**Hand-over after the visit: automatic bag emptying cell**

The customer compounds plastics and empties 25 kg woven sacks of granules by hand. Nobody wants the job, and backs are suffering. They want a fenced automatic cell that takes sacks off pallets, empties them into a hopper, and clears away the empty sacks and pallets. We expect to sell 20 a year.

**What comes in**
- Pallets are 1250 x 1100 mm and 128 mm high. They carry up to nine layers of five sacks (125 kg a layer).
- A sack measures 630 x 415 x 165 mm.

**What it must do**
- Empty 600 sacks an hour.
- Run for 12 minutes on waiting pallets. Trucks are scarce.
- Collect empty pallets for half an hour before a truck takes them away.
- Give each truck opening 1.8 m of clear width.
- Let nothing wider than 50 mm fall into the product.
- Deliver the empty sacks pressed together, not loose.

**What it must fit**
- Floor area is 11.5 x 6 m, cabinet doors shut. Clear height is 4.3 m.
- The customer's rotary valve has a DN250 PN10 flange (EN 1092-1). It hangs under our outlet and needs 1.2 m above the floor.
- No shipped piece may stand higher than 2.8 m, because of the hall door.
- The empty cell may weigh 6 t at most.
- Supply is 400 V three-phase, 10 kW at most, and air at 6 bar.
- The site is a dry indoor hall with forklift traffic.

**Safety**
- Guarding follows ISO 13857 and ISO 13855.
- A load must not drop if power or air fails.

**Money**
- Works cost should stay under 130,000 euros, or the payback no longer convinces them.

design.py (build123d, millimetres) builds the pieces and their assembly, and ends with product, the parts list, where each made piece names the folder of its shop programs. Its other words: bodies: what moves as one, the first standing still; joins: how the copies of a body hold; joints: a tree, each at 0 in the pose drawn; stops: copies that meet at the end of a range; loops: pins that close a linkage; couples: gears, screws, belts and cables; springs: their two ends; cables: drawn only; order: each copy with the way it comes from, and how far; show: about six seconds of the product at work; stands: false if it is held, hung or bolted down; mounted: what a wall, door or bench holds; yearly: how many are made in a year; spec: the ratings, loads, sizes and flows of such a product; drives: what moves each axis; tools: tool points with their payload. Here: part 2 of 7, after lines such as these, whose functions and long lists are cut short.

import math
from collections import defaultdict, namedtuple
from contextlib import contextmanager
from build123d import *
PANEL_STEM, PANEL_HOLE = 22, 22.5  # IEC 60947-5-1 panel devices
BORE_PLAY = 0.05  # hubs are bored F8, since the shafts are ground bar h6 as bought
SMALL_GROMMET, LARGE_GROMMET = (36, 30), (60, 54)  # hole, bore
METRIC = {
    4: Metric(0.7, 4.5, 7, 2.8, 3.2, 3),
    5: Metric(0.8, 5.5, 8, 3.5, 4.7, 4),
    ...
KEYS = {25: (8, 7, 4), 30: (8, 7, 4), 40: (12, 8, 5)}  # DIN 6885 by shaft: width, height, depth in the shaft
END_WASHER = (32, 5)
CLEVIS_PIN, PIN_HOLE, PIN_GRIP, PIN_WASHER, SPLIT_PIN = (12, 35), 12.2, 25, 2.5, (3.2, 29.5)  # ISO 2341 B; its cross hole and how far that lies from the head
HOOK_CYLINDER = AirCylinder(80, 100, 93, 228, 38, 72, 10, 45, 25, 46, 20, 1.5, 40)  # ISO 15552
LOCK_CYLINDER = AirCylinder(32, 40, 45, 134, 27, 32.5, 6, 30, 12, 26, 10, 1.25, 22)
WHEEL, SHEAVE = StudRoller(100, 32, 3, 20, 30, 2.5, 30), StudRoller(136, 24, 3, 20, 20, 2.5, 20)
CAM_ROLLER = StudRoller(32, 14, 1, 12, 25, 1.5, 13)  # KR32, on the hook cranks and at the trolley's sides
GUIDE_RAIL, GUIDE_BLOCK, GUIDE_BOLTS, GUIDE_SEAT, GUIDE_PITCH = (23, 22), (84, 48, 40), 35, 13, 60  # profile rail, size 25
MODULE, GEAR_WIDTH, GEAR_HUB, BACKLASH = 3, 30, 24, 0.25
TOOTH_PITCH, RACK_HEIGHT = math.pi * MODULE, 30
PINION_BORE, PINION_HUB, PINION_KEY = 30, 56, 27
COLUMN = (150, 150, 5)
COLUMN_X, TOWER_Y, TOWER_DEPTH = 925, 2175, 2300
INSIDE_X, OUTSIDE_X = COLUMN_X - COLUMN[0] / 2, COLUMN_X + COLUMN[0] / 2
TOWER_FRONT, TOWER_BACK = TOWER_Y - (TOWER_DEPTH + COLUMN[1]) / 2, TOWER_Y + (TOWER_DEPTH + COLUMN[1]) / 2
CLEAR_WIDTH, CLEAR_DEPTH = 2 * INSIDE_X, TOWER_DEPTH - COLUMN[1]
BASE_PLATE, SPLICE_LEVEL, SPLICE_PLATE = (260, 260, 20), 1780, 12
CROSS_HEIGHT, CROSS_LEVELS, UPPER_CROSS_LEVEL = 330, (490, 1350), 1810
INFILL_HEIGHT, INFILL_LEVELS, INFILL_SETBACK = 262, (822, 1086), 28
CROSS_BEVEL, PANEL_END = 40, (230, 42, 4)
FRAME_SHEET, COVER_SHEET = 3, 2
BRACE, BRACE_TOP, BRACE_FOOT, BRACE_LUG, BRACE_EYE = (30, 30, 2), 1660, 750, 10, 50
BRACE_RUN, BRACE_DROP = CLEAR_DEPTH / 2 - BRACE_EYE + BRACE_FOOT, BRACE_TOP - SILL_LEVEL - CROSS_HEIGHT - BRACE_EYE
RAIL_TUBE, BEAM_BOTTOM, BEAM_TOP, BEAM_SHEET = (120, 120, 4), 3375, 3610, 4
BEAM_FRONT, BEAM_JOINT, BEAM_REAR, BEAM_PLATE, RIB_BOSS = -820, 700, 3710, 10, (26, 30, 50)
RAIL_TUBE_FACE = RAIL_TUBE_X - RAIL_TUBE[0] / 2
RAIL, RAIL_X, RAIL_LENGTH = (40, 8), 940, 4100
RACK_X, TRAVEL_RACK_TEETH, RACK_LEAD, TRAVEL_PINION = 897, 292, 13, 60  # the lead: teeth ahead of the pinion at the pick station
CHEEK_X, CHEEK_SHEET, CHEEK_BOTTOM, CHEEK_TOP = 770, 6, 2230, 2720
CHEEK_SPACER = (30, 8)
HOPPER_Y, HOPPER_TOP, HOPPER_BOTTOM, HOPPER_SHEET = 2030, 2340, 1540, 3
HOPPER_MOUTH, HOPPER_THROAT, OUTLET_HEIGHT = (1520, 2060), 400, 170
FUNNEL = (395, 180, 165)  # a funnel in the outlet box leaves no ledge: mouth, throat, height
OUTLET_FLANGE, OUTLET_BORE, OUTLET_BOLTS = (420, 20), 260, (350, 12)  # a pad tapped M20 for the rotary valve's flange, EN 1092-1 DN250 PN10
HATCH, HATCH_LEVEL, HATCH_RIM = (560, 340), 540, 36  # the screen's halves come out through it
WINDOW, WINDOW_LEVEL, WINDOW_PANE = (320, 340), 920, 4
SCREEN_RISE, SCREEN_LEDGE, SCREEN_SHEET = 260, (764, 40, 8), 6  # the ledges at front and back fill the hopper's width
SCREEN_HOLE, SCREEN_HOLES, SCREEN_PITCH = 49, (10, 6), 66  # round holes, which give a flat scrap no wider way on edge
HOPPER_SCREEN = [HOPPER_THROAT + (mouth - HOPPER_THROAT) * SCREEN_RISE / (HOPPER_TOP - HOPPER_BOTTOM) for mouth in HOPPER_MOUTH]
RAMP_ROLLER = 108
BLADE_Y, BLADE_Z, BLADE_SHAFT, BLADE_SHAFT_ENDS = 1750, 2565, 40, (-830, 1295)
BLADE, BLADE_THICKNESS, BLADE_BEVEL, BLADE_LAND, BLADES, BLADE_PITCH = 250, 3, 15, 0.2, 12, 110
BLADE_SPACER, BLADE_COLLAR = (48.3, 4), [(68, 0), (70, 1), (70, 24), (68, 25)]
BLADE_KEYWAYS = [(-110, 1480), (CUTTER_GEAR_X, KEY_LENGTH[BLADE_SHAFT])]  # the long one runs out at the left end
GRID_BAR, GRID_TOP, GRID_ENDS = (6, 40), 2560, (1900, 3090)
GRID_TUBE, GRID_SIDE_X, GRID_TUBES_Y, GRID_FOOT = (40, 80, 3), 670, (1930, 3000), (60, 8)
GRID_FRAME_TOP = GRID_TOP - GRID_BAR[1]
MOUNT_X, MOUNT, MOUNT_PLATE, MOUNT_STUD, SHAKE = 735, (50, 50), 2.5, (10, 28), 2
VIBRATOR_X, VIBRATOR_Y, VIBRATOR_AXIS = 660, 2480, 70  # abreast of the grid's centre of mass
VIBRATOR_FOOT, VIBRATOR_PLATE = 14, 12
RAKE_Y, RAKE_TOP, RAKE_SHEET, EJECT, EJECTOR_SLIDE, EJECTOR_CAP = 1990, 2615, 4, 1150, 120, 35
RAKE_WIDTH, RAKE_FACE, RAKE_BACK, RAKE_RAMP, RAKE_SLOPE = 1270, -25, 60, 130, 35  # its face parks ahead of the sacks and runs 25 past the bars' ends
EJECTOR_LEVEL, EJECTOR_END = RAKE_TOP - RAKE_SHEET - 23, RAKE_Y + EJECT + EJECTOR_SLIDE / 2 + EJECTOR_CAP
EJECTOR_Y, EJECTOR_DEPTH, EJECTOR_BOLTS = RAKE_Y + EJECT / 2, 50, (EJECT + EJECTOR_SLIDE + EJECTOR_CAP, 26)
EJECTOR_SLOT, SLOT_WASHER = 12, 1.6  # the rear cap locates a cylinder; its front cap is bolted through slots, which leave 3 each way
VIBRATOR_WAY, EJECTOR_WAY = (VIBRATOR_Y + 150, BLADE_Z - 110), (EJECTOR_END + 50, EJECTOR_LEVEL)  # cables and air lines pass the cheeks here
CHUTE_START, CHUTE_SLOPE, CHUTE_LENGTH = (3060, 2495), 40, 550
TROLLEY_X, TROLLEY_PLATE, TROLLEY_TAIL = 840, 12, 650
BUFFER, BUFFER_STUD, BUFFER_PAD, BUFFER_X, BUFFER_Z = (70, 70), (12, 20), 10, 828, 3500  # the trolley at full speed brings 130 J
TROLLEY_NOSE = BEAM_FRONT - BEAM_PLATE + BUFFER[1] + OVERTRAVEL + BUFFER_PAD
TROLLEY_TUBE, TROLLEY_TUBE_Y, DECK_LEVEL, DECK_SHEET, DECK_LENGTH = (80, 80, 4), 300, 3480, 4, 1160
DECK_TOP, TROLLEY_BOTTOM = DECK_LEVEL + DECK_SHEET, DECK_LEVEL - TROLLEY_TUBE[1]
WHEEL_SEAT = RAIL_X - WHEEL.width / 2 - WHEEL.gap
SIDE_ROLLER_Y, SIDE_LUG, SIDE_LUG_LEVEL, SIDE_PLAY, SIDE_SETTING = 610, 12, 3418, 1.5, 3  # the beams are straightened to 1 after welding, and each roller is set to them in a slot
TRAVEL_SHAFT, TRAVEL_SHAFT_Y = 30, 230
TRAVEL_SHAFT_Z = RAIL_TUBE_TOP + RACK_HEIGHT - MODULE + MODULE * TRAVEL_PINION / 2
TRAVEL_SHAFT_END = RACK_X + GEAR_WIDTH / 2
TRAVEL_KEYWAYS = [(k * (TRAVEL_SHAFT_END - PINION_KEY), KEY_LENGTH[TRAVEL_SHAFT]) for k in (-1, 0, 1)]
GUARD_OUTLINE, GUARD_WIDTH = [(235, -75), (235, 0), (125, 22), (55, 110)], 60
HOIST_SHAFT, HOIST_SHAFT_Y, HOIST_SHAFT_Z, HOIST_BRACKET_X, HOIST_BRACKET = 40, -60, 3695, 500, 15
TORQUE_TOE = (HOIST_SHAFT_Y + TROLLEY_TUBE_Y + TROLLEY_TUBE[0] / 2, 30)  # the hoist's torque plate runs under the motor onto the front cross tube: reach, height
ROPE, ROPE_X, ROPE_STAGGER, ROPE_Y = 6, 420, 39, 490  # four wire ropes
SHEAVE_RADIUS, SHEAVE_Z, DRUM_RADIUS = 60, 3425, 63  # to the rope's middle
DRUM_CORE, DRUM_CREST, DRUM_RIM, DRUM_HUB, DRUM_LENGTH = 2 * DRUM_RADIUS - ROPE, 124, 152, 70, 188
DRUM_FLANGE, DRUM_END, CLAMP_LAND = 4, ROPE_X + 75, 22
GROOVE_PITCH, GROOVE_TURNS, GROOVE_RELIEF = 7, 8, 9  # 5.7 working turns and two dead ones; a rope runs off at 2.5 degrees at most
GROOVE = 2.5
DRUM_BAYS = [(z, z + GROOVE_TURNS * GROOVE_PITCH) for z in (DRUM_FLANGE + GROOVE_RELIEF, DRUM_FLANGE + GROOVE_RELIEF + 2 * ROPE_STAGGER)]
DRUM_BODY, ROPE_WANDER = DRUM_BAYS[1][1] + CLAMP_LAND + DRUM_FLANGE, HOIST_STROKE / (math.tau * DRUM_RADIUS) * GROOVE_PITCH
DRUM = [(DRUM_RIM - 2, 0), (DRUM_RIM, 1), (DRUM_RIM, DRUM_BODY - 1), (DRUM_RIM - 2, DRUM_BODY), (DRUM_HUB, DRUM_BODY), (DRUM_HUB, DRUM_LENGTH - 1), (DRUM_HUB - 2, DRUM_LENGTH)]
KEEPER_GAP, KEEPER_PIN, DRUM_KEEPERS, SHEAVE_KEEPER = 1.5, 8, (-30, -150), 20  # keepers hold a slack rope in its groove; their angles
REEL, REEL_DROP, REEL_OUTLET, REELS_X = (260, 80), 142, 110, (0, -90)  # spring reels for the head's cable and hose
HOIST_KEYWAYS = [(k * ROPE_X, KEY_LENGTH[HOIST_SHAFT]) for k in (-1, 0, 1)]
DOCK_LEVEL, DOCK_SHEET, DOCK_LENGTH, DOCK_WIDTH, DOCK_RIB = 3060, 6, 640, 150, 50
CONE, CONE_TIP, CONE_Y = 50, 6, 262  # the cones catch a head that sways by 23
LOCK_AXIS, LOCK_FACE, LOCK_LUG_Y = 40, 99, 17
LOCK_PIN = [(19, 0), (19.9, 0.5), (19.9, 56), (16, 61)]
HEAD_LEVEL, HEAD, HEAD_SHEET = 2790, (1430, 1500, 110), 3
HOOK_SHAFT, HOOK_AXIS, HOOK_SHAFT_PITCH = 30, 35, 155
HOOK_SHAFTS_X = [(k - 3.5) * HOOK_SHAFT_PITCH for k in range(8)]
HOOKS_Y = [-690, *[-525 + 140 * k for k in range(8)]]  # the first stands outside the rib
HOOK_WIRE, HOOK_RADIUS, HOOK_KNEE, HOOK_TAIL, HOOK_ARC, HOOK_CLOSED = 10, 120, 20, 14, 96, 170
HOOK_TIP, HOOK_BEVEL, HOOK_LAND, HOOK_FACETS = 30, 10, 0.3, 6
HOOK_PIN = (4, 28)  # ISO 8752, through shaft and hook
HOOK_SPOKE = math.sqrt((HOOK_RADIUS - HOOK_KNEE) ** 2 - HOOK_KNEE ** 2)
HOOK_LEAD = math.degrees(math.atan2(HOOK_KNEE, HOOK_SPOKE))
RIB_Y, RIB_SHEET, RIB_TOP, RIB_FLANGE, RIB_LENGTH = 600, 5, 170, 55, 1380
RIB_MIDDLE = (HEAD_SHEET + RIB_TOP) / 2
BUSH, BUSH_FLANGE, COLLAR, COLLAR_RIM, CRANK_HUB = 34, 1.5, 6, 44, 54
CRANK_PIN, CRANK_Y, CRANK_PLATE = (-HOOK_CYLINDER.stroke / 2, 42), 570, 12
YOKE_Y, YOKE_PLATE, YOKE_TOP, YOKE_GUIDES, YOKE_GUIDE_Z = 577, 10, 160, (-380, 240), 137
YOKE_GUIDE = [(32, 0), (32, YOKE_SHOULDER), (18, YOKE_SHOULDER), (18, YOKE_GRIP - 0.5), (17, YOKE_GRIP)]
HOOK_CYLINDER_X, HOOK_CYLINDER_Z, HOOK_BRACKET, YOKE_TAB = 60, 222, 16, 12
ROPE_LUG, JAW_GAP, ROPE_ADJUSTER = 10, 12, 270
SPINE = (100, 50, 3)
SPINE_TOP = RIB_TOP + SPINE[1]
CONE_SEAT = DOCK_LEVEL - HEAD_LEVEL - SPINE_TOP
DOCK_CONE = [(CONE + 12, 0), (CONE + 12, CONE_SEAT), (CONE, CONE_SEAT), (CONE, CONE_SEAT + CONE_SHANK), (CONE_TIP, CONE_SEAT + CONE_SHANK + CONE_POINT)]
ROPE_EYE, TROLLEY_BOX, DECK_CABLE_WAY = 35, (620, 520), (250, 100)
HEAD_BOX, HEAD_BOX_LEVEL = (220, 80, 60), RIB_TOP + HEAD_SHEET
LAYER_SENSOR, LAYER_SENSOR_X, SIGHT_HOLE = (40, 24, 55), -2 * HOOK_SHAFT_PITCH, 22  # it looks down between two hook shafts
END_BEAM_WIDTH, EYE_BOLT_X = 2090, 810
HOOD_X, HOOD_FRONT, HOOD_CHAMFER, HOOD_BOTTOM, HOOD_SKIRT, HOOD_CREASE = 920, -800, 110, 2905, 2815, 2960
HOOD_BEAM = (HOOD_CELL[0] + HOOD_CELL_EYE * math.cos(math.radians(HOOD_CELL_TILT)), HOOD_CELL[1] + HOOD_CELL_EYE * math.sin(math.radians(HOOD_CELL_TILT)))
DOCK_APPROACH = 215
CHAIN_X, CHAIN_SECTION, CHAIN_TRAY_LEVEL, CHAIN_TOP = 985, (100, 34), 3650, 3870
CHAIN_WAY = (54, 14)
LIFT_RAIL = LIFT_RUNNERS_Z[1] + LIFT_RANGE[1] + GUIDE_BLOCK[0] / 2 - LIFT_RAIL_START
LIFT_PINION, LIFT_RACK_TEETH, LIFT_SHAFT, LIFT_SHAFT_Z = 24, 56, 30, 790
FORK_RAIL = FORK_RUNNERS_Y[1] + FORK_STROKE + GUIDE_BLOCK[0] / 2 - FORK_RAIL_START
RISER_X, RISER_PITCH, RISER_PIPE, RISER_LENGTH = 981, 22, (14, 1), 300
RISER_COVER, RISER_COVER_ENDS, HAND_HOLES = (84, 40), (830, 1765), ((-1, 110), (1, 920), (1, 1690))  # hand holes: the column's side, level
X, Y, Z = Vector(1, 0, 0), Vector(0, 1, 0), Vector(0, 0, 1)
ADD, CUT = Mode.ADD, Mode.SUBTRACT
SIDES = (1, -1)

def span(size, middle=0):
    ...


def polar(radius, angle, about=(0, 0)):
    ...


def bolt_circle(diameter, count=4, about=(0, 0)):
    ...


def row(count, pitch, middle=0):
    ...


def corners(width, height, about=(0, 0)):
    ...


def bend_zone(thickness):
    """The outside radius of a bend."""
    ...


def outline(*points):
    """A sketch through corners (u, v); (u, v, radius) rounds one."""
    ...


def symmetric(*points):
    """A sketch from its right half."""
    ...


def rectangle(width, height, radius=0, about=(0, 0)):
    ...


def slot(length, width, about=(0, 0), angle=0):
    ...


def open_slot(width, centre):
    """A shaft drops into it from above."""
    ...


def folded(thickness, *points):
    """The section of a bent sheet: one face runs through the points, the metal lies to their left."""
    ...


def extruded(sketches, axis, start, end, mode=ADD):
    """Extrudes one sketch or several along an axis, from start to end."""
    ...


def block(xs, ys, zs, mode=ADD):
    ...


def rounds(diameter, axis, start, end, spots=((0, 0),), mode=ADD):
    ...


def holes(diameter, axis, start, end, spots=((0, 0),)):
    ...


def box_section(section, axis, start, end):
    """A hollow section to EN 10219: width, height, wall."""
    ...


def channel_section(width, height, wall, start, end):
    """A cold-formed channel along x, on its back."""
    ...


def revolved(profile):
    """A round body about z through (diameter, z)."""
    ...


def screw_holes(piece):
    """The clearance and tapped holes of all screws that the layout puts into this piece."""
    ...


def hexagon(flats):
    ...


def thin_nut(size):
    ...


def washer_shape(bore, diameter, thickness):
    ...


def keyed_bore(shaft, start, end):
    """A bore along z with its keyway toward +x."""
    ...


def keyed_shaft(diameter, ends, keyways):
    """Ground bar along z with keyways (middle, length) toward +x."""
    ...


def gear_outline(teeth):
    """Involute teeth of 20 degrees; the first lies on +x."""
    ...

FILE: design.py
def piston_rod_shape(air):
    with BuildPart() as part:
        rounds(air.bore - 0.1, "z", air.cap - air.body + 0.1, -air.cap - air.stroke - 0.1)
        rounds(air.rod, "z", air.cap - air.body + 0.1, air.shoulder)
        rounds(air.thread, "z", air.shoulder, air.shoulder + air.thread_length)
    return part.part


def make_hook_piston_rod():
    return piston_rod_shape(HOOK_CYLINDER)


def make_lock_piston_rod():
    return piston_rod_shape(LOCK_CYLINDER)


def stud_shape(roller):
    with BuildPart() as part:
        top = roller.gap + roller.width
        rounds(roller.stud, "z", -roller.length, 0)
        rounds(1.4 * roller.stud, "z", 0, top)
        rounds(1.7 * roller.stud, "z", *span(roller.width / 2, top - roller.width / 2))  # the bearing
        extruded(hexagon(roller.stud / 2), "z", top - 5, top, CUT)
    return part.part


def make_wheel_stud():
    return stud_shape(WHEEL)


def make_sheave_stud():
    return stud_shape(SHEAVE)


def make_cam_roller_stud():
    return stud_shape(CAM_ROLLER)


def wheel_shape(roller):
    with BuildPart() as part:
        d, middle = roller.diameter, roller.gap + roller.width / 2
        low, high = span(roller.width, middle)
        root = 2 * SHEAVE_RADIUS - ROPE
        groove = [(d, middle - 8), (root, middle - ROPE / 2), (root, middle + ROPE / 2), (d, middle + 8)] if roller == SHEAVE else []
        revolved([(d - 1, low), (d, low + 0.5), *groove, (d, high - 0.5), (d - 1, high)])
        holes(1.4 * roller.stud + 0.1, "z", low, high)
        holes(1.7 * roller.stud + 0.1, "z", *span(roller.width / 2 + 0.1, middle))
    return part.part


def make_wheel():
    return wheel_shape(WHEEL)


def make_sheave():
    return wheel_shape(SHEAVE)


def make_cam_roller():
    return wheel_shape(CAM_ROLLER)


def make_cam_roller_nut():
    return thin_nut(CAM_ROLLER.stud)


def rail_shape(piece, length):
    with BuildPart() as part:
        width, height = GUIDE_RAIL
        extruded(symmetric((width / 2, 0), (width / 2, 7), (width / 2 - 3, 10), (width / 2 - 3, 13), (width / 2, 16), (width / 2, height)), "x", 0, length)
        holes(11, "z", GUIDE_SEAT, height, [start[:2] for start, *_ in HOLES[piece]])
        screw_holes(piece)
    return part.part


def make_lift_rail():
    return rail_shape("Lift rail", LIFT_RAIL)


def make_fork_rail():
    return rail_shape("Fork rail", FORK_RAIL)


def make_runner():
    with BuildPart() as part:
        length, width, height = GUIDE_BLOCK
        half, top = GUIDE_RAIL[0] / 2 + 0.05, GUIDE_RAIL[1] + 0.05
        block(span(length), span(width), (6, height))
        extruded(symmetric((half, 0), (half, 7), (half - 3, 10), (half - 3, 13), (half, 16), (half, top)), "x", *span(length), CUT)
        screw_holes("Runner")
    return part.part


def rack_shape(piece, teeth):
    with BuildPart() as part:
        root, flank = RACK_HEIGHT - 2.25 * MODULE, math.tan(math.radians(20))
        tip_half, root_half = TOOTH_PITCH / 4 - MODULE * flank, TOOTH_PITCH / 4 + 1.25 * MODULE * flank
        tooth = ((-root_half, root), (-tip_half, RACK_HEIGHT), (tip_half, RACK_HEIGHT), (root_half, root))
        top = [((k + 0.5) * TOOTH_PITCH + x, z) for k in range(teeth) for x, z in tooth]
        extruded(outline((0, 0), (0, root), *top, (teeth * TOOTH_PITCH, root), (teeth * TOOTH_PITCH, 0)), "y", *span(GEAR_WIDTH))
        screw_holes(piece)
    return part.part


def make_travel_rack():
    return rack_shape("Travel rack", TRAVEL_RACK_TEETH)


def make_lift_rack():
    return rack_shape("Lift rack", LIFT_RACK_TEETH)


def pinion_shape(piece, teeth):
    with BuildPart() as part:
        extruded(gear_outline(teeth), "z", 0, GEAR_WIDTH)
        rounds(PINION_HUB, "z", GEAR_WIDTH, GEAR_WIDTH + GEAR_HUB)
        chamfer(part.edges().group_by(Axis.Z)[-1], 1)
        keyed_bore(PINION_BORE, 0, GEAR_WIDTH + GEAR_HUB)
        screw_holes(piece)
    return part.part


def make_travel_pinion():
    return pinion_shape("Travel pinion", TRAVEL_PINION)


def make_lift_pinion():
    return pinion_shape("Lift pinion", LIFT_PINION)


# ---------------------------------------------------------------- Tower, hopper, cutter, shaker and ejector

def taper_wall(low, high, run, rise, thickness):
    """A wall of a pyramid, flat on its inner face: low and high are its widths."""
    extruded(symmetric((low / 2, 0), (high / 2, math.hypot(run, rise))), "z", 0, thickness)


def handed(side, *points):
    """A bent section for the right side, or its mirror image."""
    return [(side * u, v) for u, v in points][::side]


def lower_column_shape(piece):
    with BuildPart() as part:
        box_section(COLUMN, "z", 0, SPLICE_LEVEL - SPLICE_PLATE - BASE_PLATE[2])
        screw_holes(piece)
    return part.part


def make_lower_column_right():
    return lower_column_shape("Lower column right")


def make_lower_column_left():
    return lower_column_shape("Lower column left")


def make_cable_column():
    return lower_column_shape("Cable column")


def make_riser_cover():
    """Behind it the gantry's cables and hose are plugged together, where the tower parts for shipping."""
    with BuildPart() as part:
        width, depth = RISER_COVER
        right = [(width / 2, depth - COVER_SHEET), (width / 2, 0), (width / 2 + 24, 0)]
        extruded(folded(COVER_SHEET, *handed(-1, *right), *right), "z", *span(RISER_COVER_ENDS[1] - RISER_COVER_ENDS[0]))
        screw_holes("Riser cover")
    return part.part


def make_riser_pipe():
    """It leads one cable from the top box through the gantry beam."""
    with BuildPart() as part:
        rounds(RISER_PIPE[0], "z", -RISER_LENGTH, 0)
        holes(RISER_PIPE[0] - 2 * RISER_PIPE[1], "z", -RISER_LENGTH, 0)
    return part.part


def upper_column_shape(piece):
    with BuildPart() as part:
        box_section(COLUMN, "z", 0, BEAM_BOTTOM - SPLICE_LEVEL - SPLICE_PLATE)
        screw_holes(piece)
    return part.part


def make_upper_column_front_right():
    return upper_column_shape("Upper column front right")


def make_upper_column_front_left():
    return upper_column_shape("Upper column front left")


def make_upper_column_rear_right():
    return upper_column_shape("Upper column rear right")


def make_upper_column_rear_left():
    return upper_column_shape("Upper column rear left")


def make_base_plate():
    with BuildPart() as part:
        extruded(rectangle(*BASE_PLATE[:2], 15), "z", 0, BASE_PLATE[2])
        holes(METRIC[16].clearance, "z", 0, BASE_PLATE[2], corners(204, 204))  # M16 floor anchors
    return part.part


def splice_plate_shape(piece):
    with BuildPart() as part:
        edge, ear = COLUMN[0] / 2 + 7, 135
        extruded(outline((-edge, -edge, 14), (ear, -edge, 14), (ear, edge, 14), (edge, ear, 14), (-edge, ear, 14)), "z", 0, SPLICE_PLATE)
        holes(100, "z", 0, SPLICE_PLATE)  # cable way
        screw_holes(piece)
    return part.part


def make_lower_splice_plate():
    return splice_plate_shape("Lower splice plate")


def make_upper_splice_plate():
    return splice_plate_shape("Upper splice plate")


def make_cross_panel():
    """A folded panel between the front columns, open toward +y."""
    with BuildPart() as part:
        low, high = span(CROSS_HEIGHT)
        extruded(folded(COVER_SHEET, (CROSS_BEVEL, high), (0, high - CROSS_BEVEL), (0, low), (70, low)), "x", *span(CLEAR_WIDTH))
    return part.part


def panel_shape(piece, length, height, depth, wall):
    with BuildPart() as part:
        channel_section(height, depth, wall, *span(length))
        screw_holes(piece)
    return part.part


def make_rear_panel():
    return panel_shape("Rear panel", CLEAR_WIDTH, CROSS_HEIGHT, 70, COVER_SHEET)


def make_infill_panel():
    return panel_shape("Infill panel", CLEAR_WIDTH, INFILL_HEIGHT, 45, COVER_SHEET)


def make_sill_panel():
    return panel_shape("Sill panel", CLEAR_DEPTH, CROSS_HEIGHT, 110, FRAME_SHEET)


def make_side_panel():
    return panel_shape("Side panel", CLEAR_DEPTH, CROSS_HEIGHT, 110, FRAME_SHEET)


def make_panel_end():
    with BuildPart() as part:
        block(span(PANEL_END[2]), (0, PANEL_END[1]), span(PANEL_END[0]))
        screw_holes("Panel end")
    return part.part


def make_brace_lug():
    with BuildPart() as part:
        extruded(symmetric((45, 0), (22, BRACE_EYE + 24, 15)), "z", *span(BRACE_LUG))
        screw_holes("Brace lug")
    return part.part


def make_brace():
    with BuildPart() as part:
        box_section(BRACE, "z", *span(round(math.hypot(BRACE_RUN, BRACE_DROP)) + 50))
        screw_holes("Brace")
    return part.part


def rail_tube_shape(piece):
    with BuildPart() as part:
        box_section(RAIL_TUBE, "y", BEAM_FRONT, BEAM_REAR)
        screw_holes(piece)
    return part.part


def make_rail_tube_right():
    return rail_tube_shape("Rail tube right")


def make_rail_tube_left():
    return rail_tube_shape("Rail tube left")


def make_running_rail():
    with BuildPart() as part:
        block(span(RAIL[0]), (0, RAIL_LENGTH), (0, RAIL[1]))
    return part.part


def fascia_shape(length):
    """Its top flange lies over the wheels and keeps them from lifting."""
    with BuildPart() as part:
        height = BEAM_TOP - BEAM_BOTTOM
        extruded(folded(BEAM_SHEET, (0, 0), (0, height - 32), (-32, height), (-78, height)), "y", *span(length))
        if length > TOWER_DEPTH:  # cable way
            x = RISER_X - OUTSIDE_X
            bevel = Plane((x, TOWER_Y - TOWER_DEPTH / 2 - BEAM_REAR + length / 2, height - 32 - x - BEAM_SHEET / math.sqrt(2)), x_dir=Y, z_dir=(1, 0, 1))
            extrude(bevel * slot(110, 24), amount=2 * BEAM_SHEET, both=True, mode=CUT)
    return part.part


def make_front_fascia():
    return fascia_shape(BEAM_JOINT - BEAM_FRONT)


def make_rear_fascia():
    return fascia_shape(BEAM_REAR - BEAM_JOINT - BEAM_PLATE)


def make_beam_end_plate():
    """The wheels roll in through its notch."""
    with BuildPart() as part:
        height, tube = BEAM_TOP - BEAM_BOTTOM, RAIL_TUBE[1]
        extruded(outline((RAIL_TUBE_FACE - OUTSIDE_X, 0), (42, 0, 8), (42, height, 8), (-36, height), (-36, tube, 4), (RAIL_TUBE_FACE - OUTSIDE_X, tube)), "y", *span(BEAM_PLATE))
        screw_holes("Beam end plate")
    return part.part


def make_lifting_rib():
    with BuildPart() as part:
        height = BEAM_TOP - BEAM_BOTTOM
        extruded(outline((-BEAM_SHEET, 0), (26, 0, 8), (26, height - 40), (55, height + 10, 20), (15, height + 68, 25), (-45, height + 40), (-78, height + 8),
                         (-78, height - BEAM_SHEET), (-34, height - BEAM_SHEET), (-BEAM_SHEET, height - 34)), "y", *span(BEAM_PLATE))
        holes(30, "y", *span(BEAM_PLATE), [(10, height + 22)])
        screw_holes("Lifting rib")
    return part.part


def make_rib_boss():
    with BuildPart() as part:
        block(span(RIB_BOSS[0]), (0, RIB_BOSS[1]), span(RIB_BOSS[2]))
        screw_holes("Rib boss")
    return part.part


def make_buffer_bracket():
    with BuildPart() as part:
        extruded(outline((0, 12), (0, 162, 5), (-86, 162, 10), (-86, 80, 10), (-20, 12)), "y", *span(15))
        screw_holes("Buffer bracket")
    return part.part


def make_buffer():
    with BuildPart() as part:
        stud, length = BUFFER_STUD
        revolved([(stud, -length), (stud, 0), (BUFFER[0], 0), (BUFFER[0], BUFFER[1] - 6), (BUFFER[0] - 12, BUFFER[1])])
    return part.part


def make_buffer_pad():
    with BuildPart() as part:
        extruded(rectangle(BUFFER[0], BUFFER[0], 8), "z", 0, BUFFER_PAD)
    return part.part


def cutter_cheek_shape(piece, side):
    """Its origin is the blade shaft's axis, on the inner face."""
    with BuildPart() as part:
        front, back = TOWER_FRONT + 20 - BLADE_Y, TOWER_BACK - 10 - BLADE_Y
        low, high = CHEEK_BOTTOM - BLADE_Z, CHEEK_TOP - BLADE_Z
        extruded(outline((front, low, 10), (back, low, 10), (back, high, 10), (-270, high, 30), (front + 150, -60), (front, -60, 10)), "x", 0, side * CHEEK_SHEET)
        extruded(open_slot(BLADE_SHAFT + 10, (0, 0)), "x", -10, 10, CUT)  # the shaft lifts out with its blades
        holes(SMALL_GROMMET[0], "x", -10, 10, [(y - BLADE_Y, z - BLADE_Z) for y, z in (VIBRATOR_WAY, EJECTOR_WAY)])
        front_cap = corners(*EJECTOR_BOLTS, (EJECTOR_Y - BLADE_Y, EJECTOR_LEVEL - BLADE_Z))[:2]
        extruded([slot(EJECTOR_SLOT, METRIC[6].clearance, spot) for spot in front_cap], "x", -10, 10, CUT)
        screw_holes(piece)
    return part.part


def make_cutter_cheek_right():
    return cutter_cheek_shape("Cutter cheek right", 1)


def make_cutter_cheek_left():
    return cutter_cheek_shape("Cutter cheek left", -1)


def make_cheek_spacer():
    with BuildPart() as part:
        rounds(CHEEK_SPACER[0], "z", 0, INSIDE_X - CHEEK_X - CHEEK_SHEET)
        holes(CHEEK_SPACER[0] - 2 * CHEEK_SPACER[1], "z", 0, INSIDE_X - CHEEK_X)
    return part.part


def make_hopper_side():
    with BuildPart() as part:
        run, rise = (HOPPER_MOUTH[0] - HOPPER_THROAT) / 2, HOPPER_TOP - HOPPER_BOTTOM
        taper_wall(HOPPER_THROAT, HOPPER_MOUTH[1], run, rise, HOPPER_SHEET)
        knee = math.hypot(run, rise) * (CHEEK_X - HOPPER_SHEET - HOPPER_THROAT / 2) / run
        extruded(folded(HOPPER_SHEET, (knee - 40, 0), (knee, 0), polar(60, -math.degrees(math.atan2(run, rise)), (knee, 0))), "x", *span(1480))
        extruded(rectangle(*HATCH, 20, (0, HATCH_LEVEL)), "z", 0, HOPPER_SHEET, CUT)
        screw_holes("Hopper side")
    return part.part


def make_hopper_hatch():
    with BuildPart() as part:
        extruded(rectangle(*[size + 2 * HATCH_RIM for size in HATCH], 15), "z", 0, HOPPER_SHEET)
        screw_holes("Hopper hatch")
    return part.part


def hopper_shape(piece, window):
    with BuildPart() as part:
        taper_wall(HOPPER_THROAT, HOPPER_MOUTH[0], (HOPPER_MOUTH[1] - HOPPER_THROAT) / 2, HOPPER_TOP - HOPPER_BOTTOM, HOPPER_SHEET)
        if window:
            extruded(rectangle(WINDOW[0] - 90, WINDOW[1] - 90, 20, (0, WINDOW_LEVEL)), "z", 0, HOPPER_SHEET, CUT)
        else:
            holes(PANEL_HOLE, "z", 0, HOPPER_SHEET, [(0, WINDOW_LEVEL)])  # level sensor
        screw_holes(piece)
    return part.part


def make_hopper_front():
    return hopper_shape("Hopper front", True)


def make_hopper_back():
    return hopper_shape("Hopper back", False)


def make_window_pane():
    with BuildPart() as part:
        extruded(rectangle(*WINDOW, 10), "z", 0, WINDOW_PANE)
        screw_holes("Window pane")
    return part.part


def make_window_frame():
    with BuildPart() as part:
        extruded(rectangle(*WINDOW, 10), "z", 0, FRAME_SHEET)
        extruded(rectangle(WINDOW[0] - 90, WINDOW[1] - 90, 20), "z", 0, FRAME_SHEET, CUT)
        screw_holes("Window frame")
    return part.part


def make_level_sensor():
    with BuildPart() as part:
        revolved([(PANEL_STEM, -45), (PANEL_STEM, 0), (34, 0), (34, 35), (12, 45)])
    return part.part


def make_panel_nut():
    with BuildPart() as part:
        extruded(hexagon(28), "z", 0, 6)
        holes(PANEL_STEM, "z", 0, 6)
    return part.part


def make_outlet_wall():
    with BuildPart() as part:
        block((-HOPPER_THROAT / 2, HOPPER_THROAT / 2 + HOPPER_SHEET), (HOPPER_THROAT / 2, HOPPER_THROAT / 2 + HOPPER_SHEET), (-OUTLET_HEIGHT, 0))
    return part.part


def make_funnel_wall():
    with BuildPart() as part:
        mouth, throat, rise = FUNNEL
        taper_wall(throat, mouth, (mouth - throat) / 2, rise, HOPPER_SHEET)
    return part.part


def make_outlet_flange():
    with BuildPart() as part:
        side, thickness = OUTLET_FLANGE
        extruded(rectangle(side, side, 10), "z", -thickness, 0)
        holes(OUTLET_BORE, "z", -thickness, 0)
        holes(20, "z", -thickness, 0, bolt_circle(*OUTLET_BOLTS))
    return part.part


def make_screen_ledge():
    with BuildPart() as part:
        block(span(SCREEN_LEDGE[0]), (-SCREEN_LEDGE[1], 0), (0, SCREEN_LEDGE[2]))
    return part.part


def make_hopper_screen():
    """One of two halves."""
    with BuildPart() as part:
        extruded(rectangle(HOPPER_SCREEN[0], round(HOPPER_SCREEN[1] / 2) - 2, 10), "z", 0, SCREEN_SHEET)
        columns, rows = (row(count, SCREEN_PITCH) for count in SCREEN_HOLES)
        holes(SCREEN_HOLE, "z", 0, SCREEN_SHEET, [(x, y) for x in columns for y in rows])
    return part.part


def make_ramp_roller_axle():
    with BuildPart() as part:
        rounds(25, "z", *span(2 * CHEEK_X))
        for s in SIDES:
            rounds(44, "z", *span(14, s * (CHEEK_X - 30)))
        screw_holes("Ramp roller axle")
    return part.part


def make_ramp_roller():
    with BuildPart() as part:
        rounds(RAMP_ROLLER, "z", *span(2 * CHEEK_X - 20))
        holes(RAMP_ROLLER - 4, "z", *span(2 * CHEEK_X - 100))
        holes(25.1, "z", *span(2 * CHEEK_X))
        for s in SIDES:
            holes(44.1, "z", *span(14.1, s * (CHEEK_X - 30)))
    return part.part


def make_blade_shaft():
    with BuildPart() as part:
        keyed_shaft(BLADE_SHAFT, BLADE_SHAFT_ENDS, BLADE_KEYWAYS)
    return part.part


def make_blade():
    """A disc knife; its tongue lies in the shaft's long keyway."""
    with BuildPart() as part:
        width, _, depth = KEYS[BLADE_SHAFT]
        revolved([(BLADE, 0), (BLADE, BLADE_LAND), (BLADE - 2 * (BLADE_THICKNESS - BLADE_LAND) / math.tan(math.radians(BLADE_BEVEL)), BLADE_THICKNESS)])
        holes(BLADE_SHAFT + 0.3, "z", 0, BLADE_THICKNESS)
        block((BLADE_SHAFT / 2 - depth + 0.3, BLADE_SHAFT), span(width - 0.2), (0, BLADE_THICKNESS))
    return part.part


def make_blade_spacer():
    with BuildPart() as part:
        rounds(BLADE_SPACER[0], "z", 0, BLADE_PITCH - BLADE_THICKNESS)
        holes(BLADE_SPACER[0] - 2 * BLADE_SPACER[1], "z", 0, BLADE_PITCH)
    return part.part


def make_blade_collar():
    with BuildPart() as part:
        revolved(BLADE_COLLAR)
        holes(BLADE_SHAFT + BORE_PLAY, "z", 0, BLADE_COLLAR[-1][1])
        screw_holes("Blade collar")
    return part.part


def make_grid_tube():
    with BuildPart() as part:
        box_section(GRID_TUBE, "x", *span(2 * GRID_SIDE_X - GRID_TUBE[0]))
    return part.part


def make_grid_side():
    with BuildPart() as part:
        box_section(GRID_TUBE, "y", *span(GRID_TUBES_Y[1] - GRID_TUBES_Y[0] + GRID_FOOT[0]))
    return part.part


def make_grid_bar():
    with BuildPart() as part:
        block(span(GRID_BAR[0]), (0, GRID_ENDS[1] - GRID_ENDS[0]), (0, GRID_BAR[1]))
    return part.part


def make_grid_foot():
    with BuildPart() as part:
        width, thickness = GRID_FOOT
        heel, toe = GRID_SIDE_X - GRID_TUBE[0] / 2 - MOUNT_X, MOUNT[0] / 2
        extruded(rectangle(toe - heel, width, 10, ((toe + heel) / 2, 0)), "z", 0, thickness)
        holes(METRIC[MOUNT_STUD[0]].clearance, "z", 0, thickness)
    return part.part


def make_vibrator_plate():
    with BuildPart() as part:
        extruded(rectangle(180, 170, 10), "z", -VIBRATOR_PLATE, 0)
        screw_holes("Vibrator plate")
    return part.part


def make_vibrator_motor():
    with BuildPart() as part:
        axis = [(0, -VIBRATOR_AXIS)]
        block(span(130), span(150), (-VIBRATOR_FOOT, 0))
        block(span(60), span(70), (-VIBRATOR_AXIS, 0))
        rounds(110, "x", *span(290), axis)
        holes(20.1, "x", *span(250), axis)
        holes(61, "x", *span(100.2), axis)
        for s in SIDES:
            holes(104, "x", s * 90, s * 140, axis)
        holes(12, "y", -60, 0, axis)  # cable entry
        screw_holes("Vibrator motor")
    return part.part


def make_vibrator_rotor():
    with BuildPart() as part:
        rounds(20, "x", *span(270), [(0, -VIBRATOR_AXIS)])
        rounds(60, "x", *span(100), [(0, -VIBRATOR_AXIS)])
        for s in SIDES:
            rounds(64, "x", s * 98, s * 132, [(0, -VIBRATOR_AXIS - 17)])  # unbalance weights
    return part.part


def make_grid_bracket():
    with BuildPart() as part:
        extruded(folded(CHEEK_SHEET, (CHEEK_X - MOUNT_X, -55), (CHEEK_X - MOUNT_X, 0), (-MOUNT[0] / 2 - 3, 0)), "y", *span(70))
        holes(METRIC[MOUNT_STUD[0]].clearance, "z", -CHEEK_SHEET, 0)
    return part.part


def make_grid_rubber():
    """Four tune the grid's 92 kg to 9.4 Hz, and give sideways too. Two vibrators of 1.7 kN run against each other at 25 Hz:
    their level forces cancel, and the upright ones swing the grid by 1.8 each way and stress its frame by 15 MPa."""
    with BuildPart() as part:
        rounds(MOUNT[0], "z", MOUNT_PLATE, MOUNT[1] - MOUNT_PLATE)
    return part.part


def make_mount_plate():
    with BuildPart() as part:
        stud, length = MOUNT_STUD
        revolved([(stud - 2, -length), (stud, 1 - length), (stud, 0), (MOUNT[0], 0), (MOUNT[0], MOUNT_PLATE)])
    return part.part


def make_ejector_cylinder():
    with BuildPart() as part:
        inner = EJECT + EJECTOR_SLIDE
        extruded(outline((0, -22), (30, -22), (30, -8), (36, -8), (36, -14), (44, -14), (44, 14), (36, 14), (36, 8), (30, 8), (30, 22), (0, 22)), "y", *span(inner))
        for s in SIDES:
            block((0, EJECTOR_DEPTH), span(EJECTOR_CAP, s * (inner + EJECTOR_CAP) / 2), span(46))
        screw_holes("Ejector cylinder")
    return part.part


def make_ejector_slide():
    with BuildPart() as part:
        block((31, 74), span(EJECTOR_SLIDE), span(46))
        block((35.95, 44.05), span(EJECTOR_SLIDE), span(28.1), CUT)
        block((31, 36), span(EJECTOR_SLIDE), span(17), CUT)
        screw_holes("Ejector slide")
    return part.part


def make_rake():
    """A comb whose teeth hang between the grid's bars. Parked, its ramp reaches in between the blades, and the sacks ride over it."""
    with BuildPart() as part:
        crest, bars = (RAKE_FACE - RAKE_BACK, 0), row(BLADES, BLADE_PITCH)
        nose, reach = polar(RAKE_RAMP, 180 + RAKE_SLOPE, crest), CHEEK_X - 45
        extruded(folded(RAKE_SHEET, (RAKE_FACE, GRID_FRAME_TOP + 8 - RAKE_TOP), (RAKE_FACE, 0), crest, nose), "x", *span(RAKE_WIDTH))
        front, neck = crest[0] + 5, RAKE_FACE - bend_zone(RAKE_SHEET) - 2
        extruded(symmetric((reach, front, 10), (reach, 34, 6), (reach - 50, 34, 6), (reach - 50, neck, 10)), "z", -RAKE_SHEET, 0)  # ears for the slides
        extruded([slot(120, GRID_BAR[0] + 18, (x, GRID_TOP - RAKE_TOP - 48), 90) for x in bars], "y", RAKE_FACE - RAKE_SHEET, RAKE_FACE, CUT)
        ramp = Plane((0, *nose), x_dir=X, z_dir=(0, *polar(1, 90 + RAKE_SLOPE)))
        extrude([ramp * slot(210, 16, (x, 0), 90) for x in bars], amount=-RAKE_SHEET, dir=ramp.z_dir, mode=CUT)
        screw_holes("Rake")
    return part.part


def make_chute():
    with BuildPart() as part:
        extruded(folded(COVER_SHEET, (-CHEEK_X, 90), (-CHEEK_X, 0), (CHEEK_X, 0), (CHEEK_X, 90)), "y", 0, CHUTE_LENGTH)
        screw_holes("Chute")
    return part.part


# ---------------------------------------------------------------- Trolley and hoist

def hoist_ropes():
    """For each rope: its x, and whether it runs to the rear (1) or to the front."""
    return [(s * (ROPE_X + end * ROPE_STAGGER), end) for s in SIDES for end in SIDES]

def make_trolley_side():
    """Heights count from the deck's underside."""
    with BuildPart() as part:
        low, step_up, top = TROLLEY_BOTTOM - DECK_LEVEL - 8, SIDE_LUG_LEVEL + SIDE_LUG - DECK_LEVEL, 110
        y, z = TRAVEL_SHAFT_Y, TRAVEL_SHAFT_Z - DECK_LEVEL
        extruded(outline((TROLLEY_NOSE, -10), (-TROLLEY_TAIL, step_up), (-540, step_up), (-480, low), (480, low), (540, step_up), (TROLLEY_TAIL, step_up),
                         (TROLLEY_TAIL, top, 30), (y + 140, top), (y + 85, z + 45, 15), (y - 85, z + 45, 15), (y - 140, top), (-620, top, 30), (TROLLEY_NOSE, 50)), "x", *span(TROLLEY_PLATE))
        extruded(open_slot(TRAVEL_SHAFT + 8, (y, z)), "x", *span(TROLLEY_PLATE), CUT)
        extruded([rectangle(44, 56, 6, (s * SIDE_ROLLER_Y, step_up)) for s in SIDES], "x", *span(TROLLEY_PLATE), CUT)  # for the side rollers' nuts
        holes(30, "x", *span(TROLLEY_PLATE), [(s * TROLLEY_TUBE_Y, -TROLLEY_TUBE[1] / 2) for s in SIDES])  # vents
        screw_holes("Trolley side")
    return part.part


def make_trolley_tube():
    with BuildPart() as part:
        box_section(TROLLEY_TUBE, "x", *span(2 * TROLLEY_X))
    return part.part


def make_trolley_deck():
    with BuildPart() as part:
        half = DECK_LENGTH / 2
        extruded(folded(DECK_SHEET, (half, -45), (half, DECK_SHEET), (-half, DECK_SHEET), (-half, -45)), "x", *span(2 * TROLLEY_X))
        extruded([rectangle(SHEAVE.width + 46, 160, 4, (x + 21, end * (ROPE_Y - SHEAVE_RADIUS))) for x, end in hoist_ropes()], "z", 0, DECK_SHEET, CUT)
        holes(LARGE_GROMMET[0], "z", 0, DECK_SHEET, [DECK_CABLE_WAY])
        screw_holes("Trolley deck")
    return part.part


def make_wheel_boss():
    with BuildPart() as part:
        rounds(45, "z", 0, WHEEL_SEAT - TROLLEY_X - TROLLEY_PLATE)
        screw_holes("Wheel boss")
    return part.part


def make_side_roller_lug():
    with BuildPart() as part:
        width = CAM_ROLLER.stud + 0.3
        extruded(rectangle(50, 80, 6, (-12, 0)), "z", 0, SIDE_LUG)
        extruded(slot(3 * width, width, (width - SIDE_SETTING, 0)), "z", 0, SIDE_LUG, CUT)
    return part.part


def make_sheave_lug():
    with BuildPart() as part:
        extruded(symmetric((30, -30, 20), (85, 10, 20), (85, DECK_LEVEL - SHEAVE_Z)), "x", *span(SHEAVE.length))
        screw_holes("Sheave lug")
    return part.part


def make_hoist_bracket():
    with BuildPart() as part:
        height = HOIST_SHAFT_Z - DECK_TOP
        extruded(symmetric((235, 0), (235, 25), (85, height + 60, 30)), "x", 0, HOIST_BRACKET)
        extruded(open_slot(HOIST_SHAFT + 8, (0, height)), "x", 0, HOIST_BRACKET, CUT)
        screw_holes("Hoist bracket")
    return part.part


def make_hoist_gusset():
    with BuildPart() as part:
        extruded(outline((0, 0), (150, 0), (150, 15), (15, 205), (0, 205)), "y", *span(6))
    return part.part


def torque_plate_shape(piece, level, shaft, toe=None):
    with BuildPart() as part:
        extruded(symmetric((125, 0), (75, level - DECK_TOP + 70, 20)), "x", -TROLLEY_PLATE, 0)
        if toe:
            reach, height = toe
            extruded(outline((0, 0), (0, height), (-reach, height, 20), (-reach, 0)), "x", -TROLLEY_PLATE, 0)
        extruded(open_slot(shaft + 8, (0, level - DECK_TOP)), "x", -TROLLEY_PLATE, 0, CUT)
        screw_holes(piece)
    return part.part


def make_hoist_torque_plate():
    return torque_plate_shape("Hoist torque plate", HOIST_SHAFT_Z, HOIST_SHAFT, TORQUE_TOE)


def make_travel_torque_plate():
    return torque_plate_shape("Travel torque plate", TRAVEL_SHAFT_Z, TRAVEL_SHAFT)


def make_hoist_shaft():
    with BuildPart() as part:
        keyed_shaft(HOIST_SHAFT, span(2 * HOIST_BRACKET_X + 130), HOIST_KEYWAYS)
    return part.part


def make_travel_shaft():
    with BuildPart() as part:
        keyed_shaft(TRAVEL_SHAFT, span(2 * TRAVEL_SHAFT_END), TRAVEL_KEYWAYS)
    return part.part


def rope_drum_shape(piece, side):
    """Two grooved bays, each with a land for its clamps: one rope runs to the front, one to the rear. The left drum is cut left-handed."""
    with BuildPart() as part:
        revolved(DRUM)
        holes(DRUM_RIM, "z", DRUM_FLANGE, DRUM_BODY - DRUM_FLANGE)
        rounds(DRUM_CORE, "z", DRUM_FLANGE, DRUM_BODY - DRUM_FLANGE)
        for bay in DRUM_BAYS:
            rounds(DRUM_CREST, "z", *bay)
        radius, flank = DRUM_CORE / 2 + 0.1, (DRUM_CREST - DRUM_CORE) / 2 + 0.1
        helix = Edge.make_helix(GROOVE_PITCH, GROOVE_PITCH, radius)
        section = Pos(radius, 0) * Rot(0, 0, -90) * symmetric((GROOVE / 2, 0), (GROOVE / 2 + flank, flank))
        turn = Solid.sweep(Plane.XZ * section, helix, is_frenet=True)
        for start, _ in DRUM_BAYS:
            for k in range(GROOVE_TURNS + 1):
                add(Pos(0, 0, start + (k - 0.5) * GROOVE_PITCH) * turn, mode=CUT)
        if side < 0:
            mirror(about=Plane.XZ, mode=Mode.REPLACE)
        keyed_bore(HOIST_SHAFT, 0, DRUM_LENGTH)
        screw_holes(piece)
    return part.part


def make_rope_drum_right():
    return rope_drum_shape("Rope drum right", 1)


def make_rope_drum_left():
    return rope_drum_shape("Rope drum left", -1)


def make_drum_keeper():
    """A comb along the drum, notched for its flange and clamps. Its origin is the drum's outer end."""
    with BuildPart() as part:
        root, edge, notch = DRUM_END - HOIST_BRACKET_X, DRUM_RADIUS + ROPE / 2 + KEEPER_GAP, DRUM_RIM / 2 + 4
        block((notch, notch + 30), span(8), (root, DRUM_BAYS[1][1]))
        for start, end in DRUM_BAYS:
            block((edge, notch), span(8), (start, end - 3))
    return part.part


def make_rope_clamp():
    with BuildPart() as part:
        extruded(rectangle(26, 20, 3), "x", DRUM_CORE / 2 - 2, DRUM_CORE / 2 + 8)
        holes(DRUM_CORE, "z", -10, 10)
        holes(METRIC[8].clearance, "x", 0, DRUM_CORE)
        screw_holes("Rope clamp")
    return part.part


def make_guard_band():
    with BuildPart() as part:
        extruded(folded(COVER_SHEET, *GUARD_OUTLINE, *[(-y, z) for y, z in GUARD_OUTLINE[::-1]]), "x", 0, GUARD_WIDTH)
    return part.part


def guard_shape(piece, arch):
    with BuildPart() as part:
        extruded(symmetric(GUARD_OUTLINE[0], *[(y, z, 4) for y, z in GUARD_OUTLINE[1:]]), "x", 0, FRAME_SHEET)
        if arch:
            extruded(rectangle(150, 160, 30, (0, -40)), "x", 0, FRAME_SHEET, CUT)
        screw_holes(piece)
    return part.part


def make_guard_face():
    return guard_shape("Guard face", False)


def make_guard_back():
    return guard_shape("Guard back", True)


def make_dock_hanger():
    with BuildPart() as part:
        half, height = DOCK_LENGTH / 2, TROLLEY_BOTTOM - DOCK_LEVEL
        extruded(folded(DOCK_SHEET, (-half, height), (-half, 0), (half, 0), (half, height)), "x", *span(DOCK_WIDTH))
        holes(CONE + 2, "z", 0, DOCK_SHEET, [(0, y) for y in span(2 * CONE_Y)])
        extruded(rectangle(66, 16, 3), "z", 0, DOCK_SHEET, CUT)
        screw_holes("Dock hanger")
    return part.part


def make_dock_rib():
    """Two make a channel of the hanger: the loaded head on its locks stresses it to 30 MPa."""
    with BuildPart() as part:
        half, corner = DOCK_LENGTH / 2 - DOCK_SHEET, bend_zone(DOCK_SHEET)
        extruded(symmetric((DOCK_LENGTH / 2 - corner, DOCK_SHEET), (half, corner), (half, DOCK_SHEET + DOCK_RIB)), "x", *span(DOCK_SHEET))
    return part.part


def lock_lug_shape(piece, bore):
    with BuildPart() as part:
        extruded(symmetric((34, DOCK_SHEET), (34, LOCK_AXIS + 30, 8)), "y", *span(10))
        holes(bore, "y", *span(10), [(0, LOCK_AXIS)])
        screw_holes(piece)
    return part.part


def make_lock_lug():
    return lock_lug_shape("Lock lug", 21)


def make_lock_cylinder_lug():
    return lock_lug_shape("Lock cylinder lug", LOCK_CYLINDER.collar + 0.5)


def make_lock_pin():
    with BuildPart() as part:
        revolved(LOCK_PIN)
        holes(LOCK_CYLINDER.thread, "z", 0, LOCK_CYLINDER.thread_length + 3)
    return part.part


def make_chain_arm():
    """It tows the cable chain."""
    with BuildPart() as part:
        top = CHAIN_TOP + 8 - DECK_TOP
        extruded(outline((570, 0), (700, 0), (700, top - 140), (760, top - 65), (CHAIN_X + 56, top - 65, 5), (CHAIN_X + 56, top, 5), (690, top), (590, top - 110), (590, 40)), "y", -8, 0)
        extruded(slot(*CHAIN_WAY, (CHAIN_X, CHAIN_TOP - CHAIN_SECTION[1] / 2 - DECK_TOP)), "y", -8, 0, CUT)
        screw_holes("Chain arm")
    return part.part


def make_trolley_box():
    with BuildPart() as part:
        extruded(rectangle(300, 120, 6), "z", 0, 200)
        extruded(rectangle(306, 126, 6), "z", 185, 200)  # lid
        block(span(350), span(60), (0, 3))
        screw_holes("Trolley box")
    return part.part


def reel_shape(piece):
    """A closed case that hangs by its foot; the line leaves downward through a roller mouth."""
    with BuildPart() as part:
        diameter, width = REEL
        rounds(diameter, "x", *span(width), [(0, -REEL_DROP)])
        fillet(part.edges().filter_by(GeomType.CIRCLE), 12)
        rounds(60, "x", *span(width + 8), [(0, -REEL_DROP)])  # slip rings or swivel
        block(span(width - 30), span(160), (-60, 0))
        block(span(40), span(36, REEL_OUTLET), (-REEL_DROP - diameter / 2, -REEL_DROP))
        screw_holes(piece)
    return part.part


def make_cable_reel():
    return reel_shape("Cable reel")


def make_hose_reel():
    return reel_shape("Hose reel")


# ---------------------------------------------------------------- Hook head


def make_head_tray():
    """The sole that lands on the sacks; the hooks swing out through its slots."""
    with BuildPart() as part:
        width, length, rim = HEAD
        corner = bend_zone(HEAD_SHEET) + 1
        for axis, across, along in (("y", width, length), ("x", length, width)):
            extruded(folded(HEAD_SHEET, (-across / 2, rim), (-across / 2, 0), (across / 2, 0), (across / 2, rim)), axis, *span(along - 2 * corner))
        extruded([slot(180, HOOK_WIRE + 8, (s * (x - 50), s * y)) for s in SIDES for x in HOOK_SHAFTS_X[::2] for y in HOOKS_Y], "z", 0, HEAD_SHEET, CUT)
        holes(SIGHT_HOLE, "z", 0, HEAD_SHEET, [(LAYER_SENSOR_X, 0)])
        screw_holes("Head tray")
    return part.part


def make_head_rib():
    with BuildPart() as part:
        channel_section(RIB_TOP - HEAD_SHEET, RIB_FLANGE, RIB_SHEET, *span(RIB_LENGTH))
        holes(BUSH, "z", 0, RIB_SHEET, [(x, RIB_MIDDLE - HOOK_AXIS) for x in HOOK_SHAFTS_X])
        screw_holes("Head rib")
    return part.part


def make_hook_bush():
    with BuildPart() as part:
        revolved([(BUSH + 8, -BUSH_FLANGE), (BUSH + 8, 0), (BUSH, 0), (BUSH, 10), (BUSH - 1, 10.5)])
        holes(HOOK_SHAFT + 0.1, "z", -BUSH_FLANGE, 11)
    return part.part


def make_hook_shaft():
    with BuildPart() as part:
        rounds(HOOK_SHAFT, "y", HOOKS_Y[0] - 20, RIB_Y + 15)
        holes(HOOK_WIRE + 0.1, "x", *span(HOOK_SHAFT), [(y, 0) for y in HOOKS_Y])
        holes(HOOK_PIN[0], "z", *span(HOOK_SHAFT + 2), [(0, y) for y in HOOKS_Y])
    return part.part


def make_hook():
    """A spoke pinned in the shaft, an arc about it, and a needle point ground in facets."""
    with BuildPart() as part:
        with BuildLine():
            Line((-HOOK_TAIL, 0), (HOOK_SPOKE, 0))
            CenterArc((HOOK_SPOKE, HOOK_KNEE), HOOK_KNEE, -90, 90 + HOOK_LEAD)
            arc = CenterArc((0, 0), HOOK_RADIUS, HOOK_LEAD, HOOK_ARC - HOOK_LEAD)
            tip = Line(arc @ 1, arc @ 1 + arc % 1 * HOOK_TIP)
        with BuildSketch(Plane.YZ.offset(-HOOK_TAIL)):
            Circle(HOOK_WIRE / 2)
        sweep()
        lean, up = polar(1, 90 - HOOK_BEVEL)
        for k in range(HOOK_FACETS):
            out = Z.rotate(Axis((0, 0, 0), tip % 1), k * 360 / HOOK_FACETS)
            facet = Plane(tip @ 1 + out * HOOK_LAND / 2, x_dir=out.cross(tip % 1), z_dir=tip % 1 * lean + out * up)
            extrude(facet * rectangle(2 * HOOK_WIRE, 2 * HOOK_TIP), amount=HOOK_WIRE, dir=out, mode=CUT)
        holes(HOOK_PIN[0], "y", *span(HOOK_WIRE + 2))
    return part.part


def make_hook_pin():
    with BuildPart() as part:
        diameter, length = HOOK_PIN
        rounds(diameter, "z", *span(length))
        holes(0.6 * diameter, "z", *span(length))
    return part.part


def make_hook_crank():
    with BuildPart() as part:
        throw, hub = math.hypot(*CRANK_PIN), CRANK_HUB / 2
        extruded(outline((-hub, -hub, 23), (throw + 15, -15, 13), (throw + 15, 15, 13), (-hub, hub, 23)), "z", *span(CRANK_PLATE))
        holes(HOOK_SHAFT + 0.2, "z", *span(CRANK_PLATE))
        holes(CAM_ROLLER.stud, "z", *span(CRANK_PLATE), [(throw, 0)])
    return part.part


def make_hook_collar():
    with BuildPart() as part:
        rounds(COLLAR_RIM, "z", 0, COLLAR)
        holes(HOOK_SHAFT + 0.2, "z", 0, COLLAR)
    return part.part


def make_yoke_bar():
    """Its forks turn the cranks of one set of hooks."""
    with BuildPart() as part:
        pins = [x + CRANK_PIN[0] for x in HOOK_SHAFTS_X[::2]]
        low, waist, stroke = HOOK_AXIS + 24, YOKE_TOP - 48, HOOK_CYLINDER.stroke
        forks = [point for x in pins for point in ((x - 55, waist), (x - 33, low, 4), (x + 33, low, 4), (x + 55, waist))]
        tab, under_nut = HOOK_CYLINDER_X - HOOK_CYLINDER.shoulder - stroke - YOKE_TAB, HOOK_CYLINDER_Z - 22
        horn = [(tab, YOKE_TOP), (tab, under_nut), (tab - 30, under_nut, 8), (tab - 110, YOKE_TOP)]  # it backs the tab
        extruded(outline(*forks, (pins[-1] + 55, YOKE_TOP, 8), *horn, (pins[0] - 55, YOKE_TOP, 8)), "y", *span(YOKE_PLATE))
        extruded([slot(118, CAM_ROLLER.diameter + 0.2, (x, low), 90) for x in pins], "y", *span(YOKE_PLATE), CUT)
        extruded([slot(stroke + 22, 18.3, (x - stroke / 2, YOKE_GUIDE_Z)) for x in YOKE_GUIDES], "y", *span(YOKE_PLATE), CUT)
    return part.part


def make_yoke_tab():
    with BuildPart() as part:
        extruded(symmetric((21, YOKE_TOP - HOOK_CYLINDER_Z), (21, 26, 12)), "z", 0, YOKE_TAB)
        holes(METRIC[HOOK_CYLINDER.thread].clearance, "z", 0, YOKE_TAB)
    return part.part


def make_yoke_guide():
    with BuildPart() as part:
        revolved(YOKE_GUIDE)
        screw_holes("Yoke guide")
    return part.part


def make_end_washer():
    return washer_shape(METRIC[8].clearance, *END_WASHER)


def make_hook_cylinder_bracket():
    with BuildPart() as part:
        foot = RIB_TOP - HOOK_CYLINDER_Z
        extruded(outline((foot, foot, 6), (RIB_Y + RIB_FLANGE - YOKE_Y, foot), (-foot, -foot, 6), (foot, -foot, 6)), "z", 0, HOOK_BRACKET)
        holes(HOOK_CYLINDER.collar + 0.5, "z", 0, HOOK_BRACKET)
        screw_holes("Hook cylinder bracket")
    return part.part


def make_rod_nut():
    return thin_nut(HOOK_CYLINDER.thread)


def make_rope_adjuster():
    """It ends a rope and levels the head. Its origin is the pin."""
    with BuildPart() as part:
        extruded(rectangle(28, 52, 10, (0, 11)), "x", *span(PIN_GRIP))
        block(span(JAW_GAP), span(30), (-15, 24), CUT)
        revolved([(12, 37), (12, 60), (18, 62), (18, 200), (12, 202), (12, ROPE_ADJUSTER)])
        holes(METRIC[CLEVIS_PIN[0]].clearance, "x", *span(PIN_GRIP))
    return part.part


def make_head_spine():
    with BuildPart() as part:
        box_section(SPINE, "y", *span(2 * (RIB_Y + RIB_FLANGE)))
        screw_holes("Head spine")
    return part.part


def make_dock_cone():
    with BuildPart() as part:
        revolved(DOCK_CONE)
    return part.part


def make_lock_tongue():
    with BuildPart() as part:
        eye = CONE_SEAT + LOCK_AXIS
        extruded(symmetric((30, 0), (30, eye, 20), (14, eye + 30, 10)), "y", *span(12))
        holes(23, "y", *span(12), [(0, eye)])
    return part.part


def make_rope_lug():
    with BuildPart() as part:
        extruded(symmetric((35, 0), (18, ROPE_EYE + 20, 14)), "x", *span(ROPE_LUG))
        holes(PIN_HOLE, "x", *span(ROPE_LUG), [(0, ROPE_EYE)])
    return part.part


def make_head_bridge():
    with BuildPart() as part:
        half = ROPE_X - SPINE[0] / 2
        extruded(folded(HEAD_SHEET, (-half, 45), (-half, 0), (half, 0), (half, 45)), "y", *span(100))
        holes(SIGHT_HOLE, "z", 0, HEAD_SHEET, [(LAYER_SENSOR_X, 0)])
        screw_holes("Head bridge")
    return part.part


def make_head_box():
    with BuildPart() as part:
        extruded(rectangle(*HEAD_BOX[:2], 6), "z", 0, HEAD_BOX[2])
        block(span(HEAD_BOX[0] + 40), span(40), (0, 3))
        screw_holes("Head box")
    return part.part


def make_layer_sensor():
    with BuildPart() as part:
        length, width, height = LAYER_SENSOR
        extruded(rectangle(length, width, 3), "z", 0, height)
        extruded(slot(length + 36, width - 4), "z", 0, 3)
        rounds(SIGHT_HOLE - 6, "z", -HEAD_SHEET, 0)  # lens
        screw_holes("Layer sensor")
    return part.part


def make_approach_flag():
    with BuildPart() as part:
        extruded(symmetric((40, 0), (25, HOOD_BEAM[1] + DOCK_APPROACH - HEAD_LEVEL - SPINE_TOP, 6)), "x", *span(BEAM_SHEET))
    return part.part


# ---------------------------------------------------------------- Covers, compactor and cable chain

def cover_section(points):
    """Cover sections count from the columns' outer faces and the beam's underside."""
    return [(x, z - BEAM_BOTTOM) for x, z in points]


def make_front_beam():
    with BuildPart() as part:
        height, corner = BEAM_TOP - BEAM_BOTTOM, bend_zone(BEAM_SHEET) + 1
        extruded(folded(BEAM_SHEET, (60, height), (-BEAM_SHEET, height), (-BEAM_SHEET, 0), (60, 0)), "x", *span(CLEAR_WIDTH + 30))
        extruded(rectangle(END_BEAM_WIDTH, height - 2 * corner, 6, (0, height / 2)), "y", -BEAM_SHEET, 0)
        holes(METRIC[BUFFER_STUD[0]].clearance, "y", -BEAM_SHEET, 0, [(s * BUFFER_X, BUFFER_Z - BEAM_BOTTOM) for s in SIDES])
        holes(METRIC[12].clearance, "z", height - BEAM_SHEET, height, [(s * EYE_BOLT_X, 34) for s in SIDES])
        screw_holes("Front beam")
    return part.part


def make_rear_beam():
    with BuildPart() as part:
        height = BEAM_TOP - BEAM_BOTTOM
        extruded(folded(BEAM_SHEET, (55, height + 65), (-BEAM_SHEET, height + 10), (-BEAM_SHEET, -20), (50, -20)), "x", *span(2 * HOOD_X + 90))
        extruded(rectangle(END_BEAM_WIDTH, height, 6, (0, height / 2)), "y", -BEAM_SHEET, 0)
        screw_holes("Rear beam")
    return part.part


def make_eye_bolt():
    with BuildPart() as part:
        revolved([(12, -20), (12, 0), (30, 0), (30, 6), (18, 12)])
        rounds(54, "y", *span(12), [(0, 34)])
        holes(30, "y", *span(12), [(0, 34)])
    return part.part


def make_hood_front():
    with BuildPart() as part:
        x, height = HOOD_X - COVER_SHEET, BEAM_BOTTOM - 8 - HOOD_BOTTOM
        plan = [(x - HOOD_CHAMFER, 0), (x, HOOD_CHAMFER), (x, HOOD_CHAMFER + 55)]
        extruded(folded(COVER_SHEET, *handed(-1, *plan), *plan), "z", 0, height)
        extruded(symmetric((620, 0), (575, 40, 10)), "y", 0, COVER_SHEET, CUT)
        screw_holes("Hood front")
    return part.part
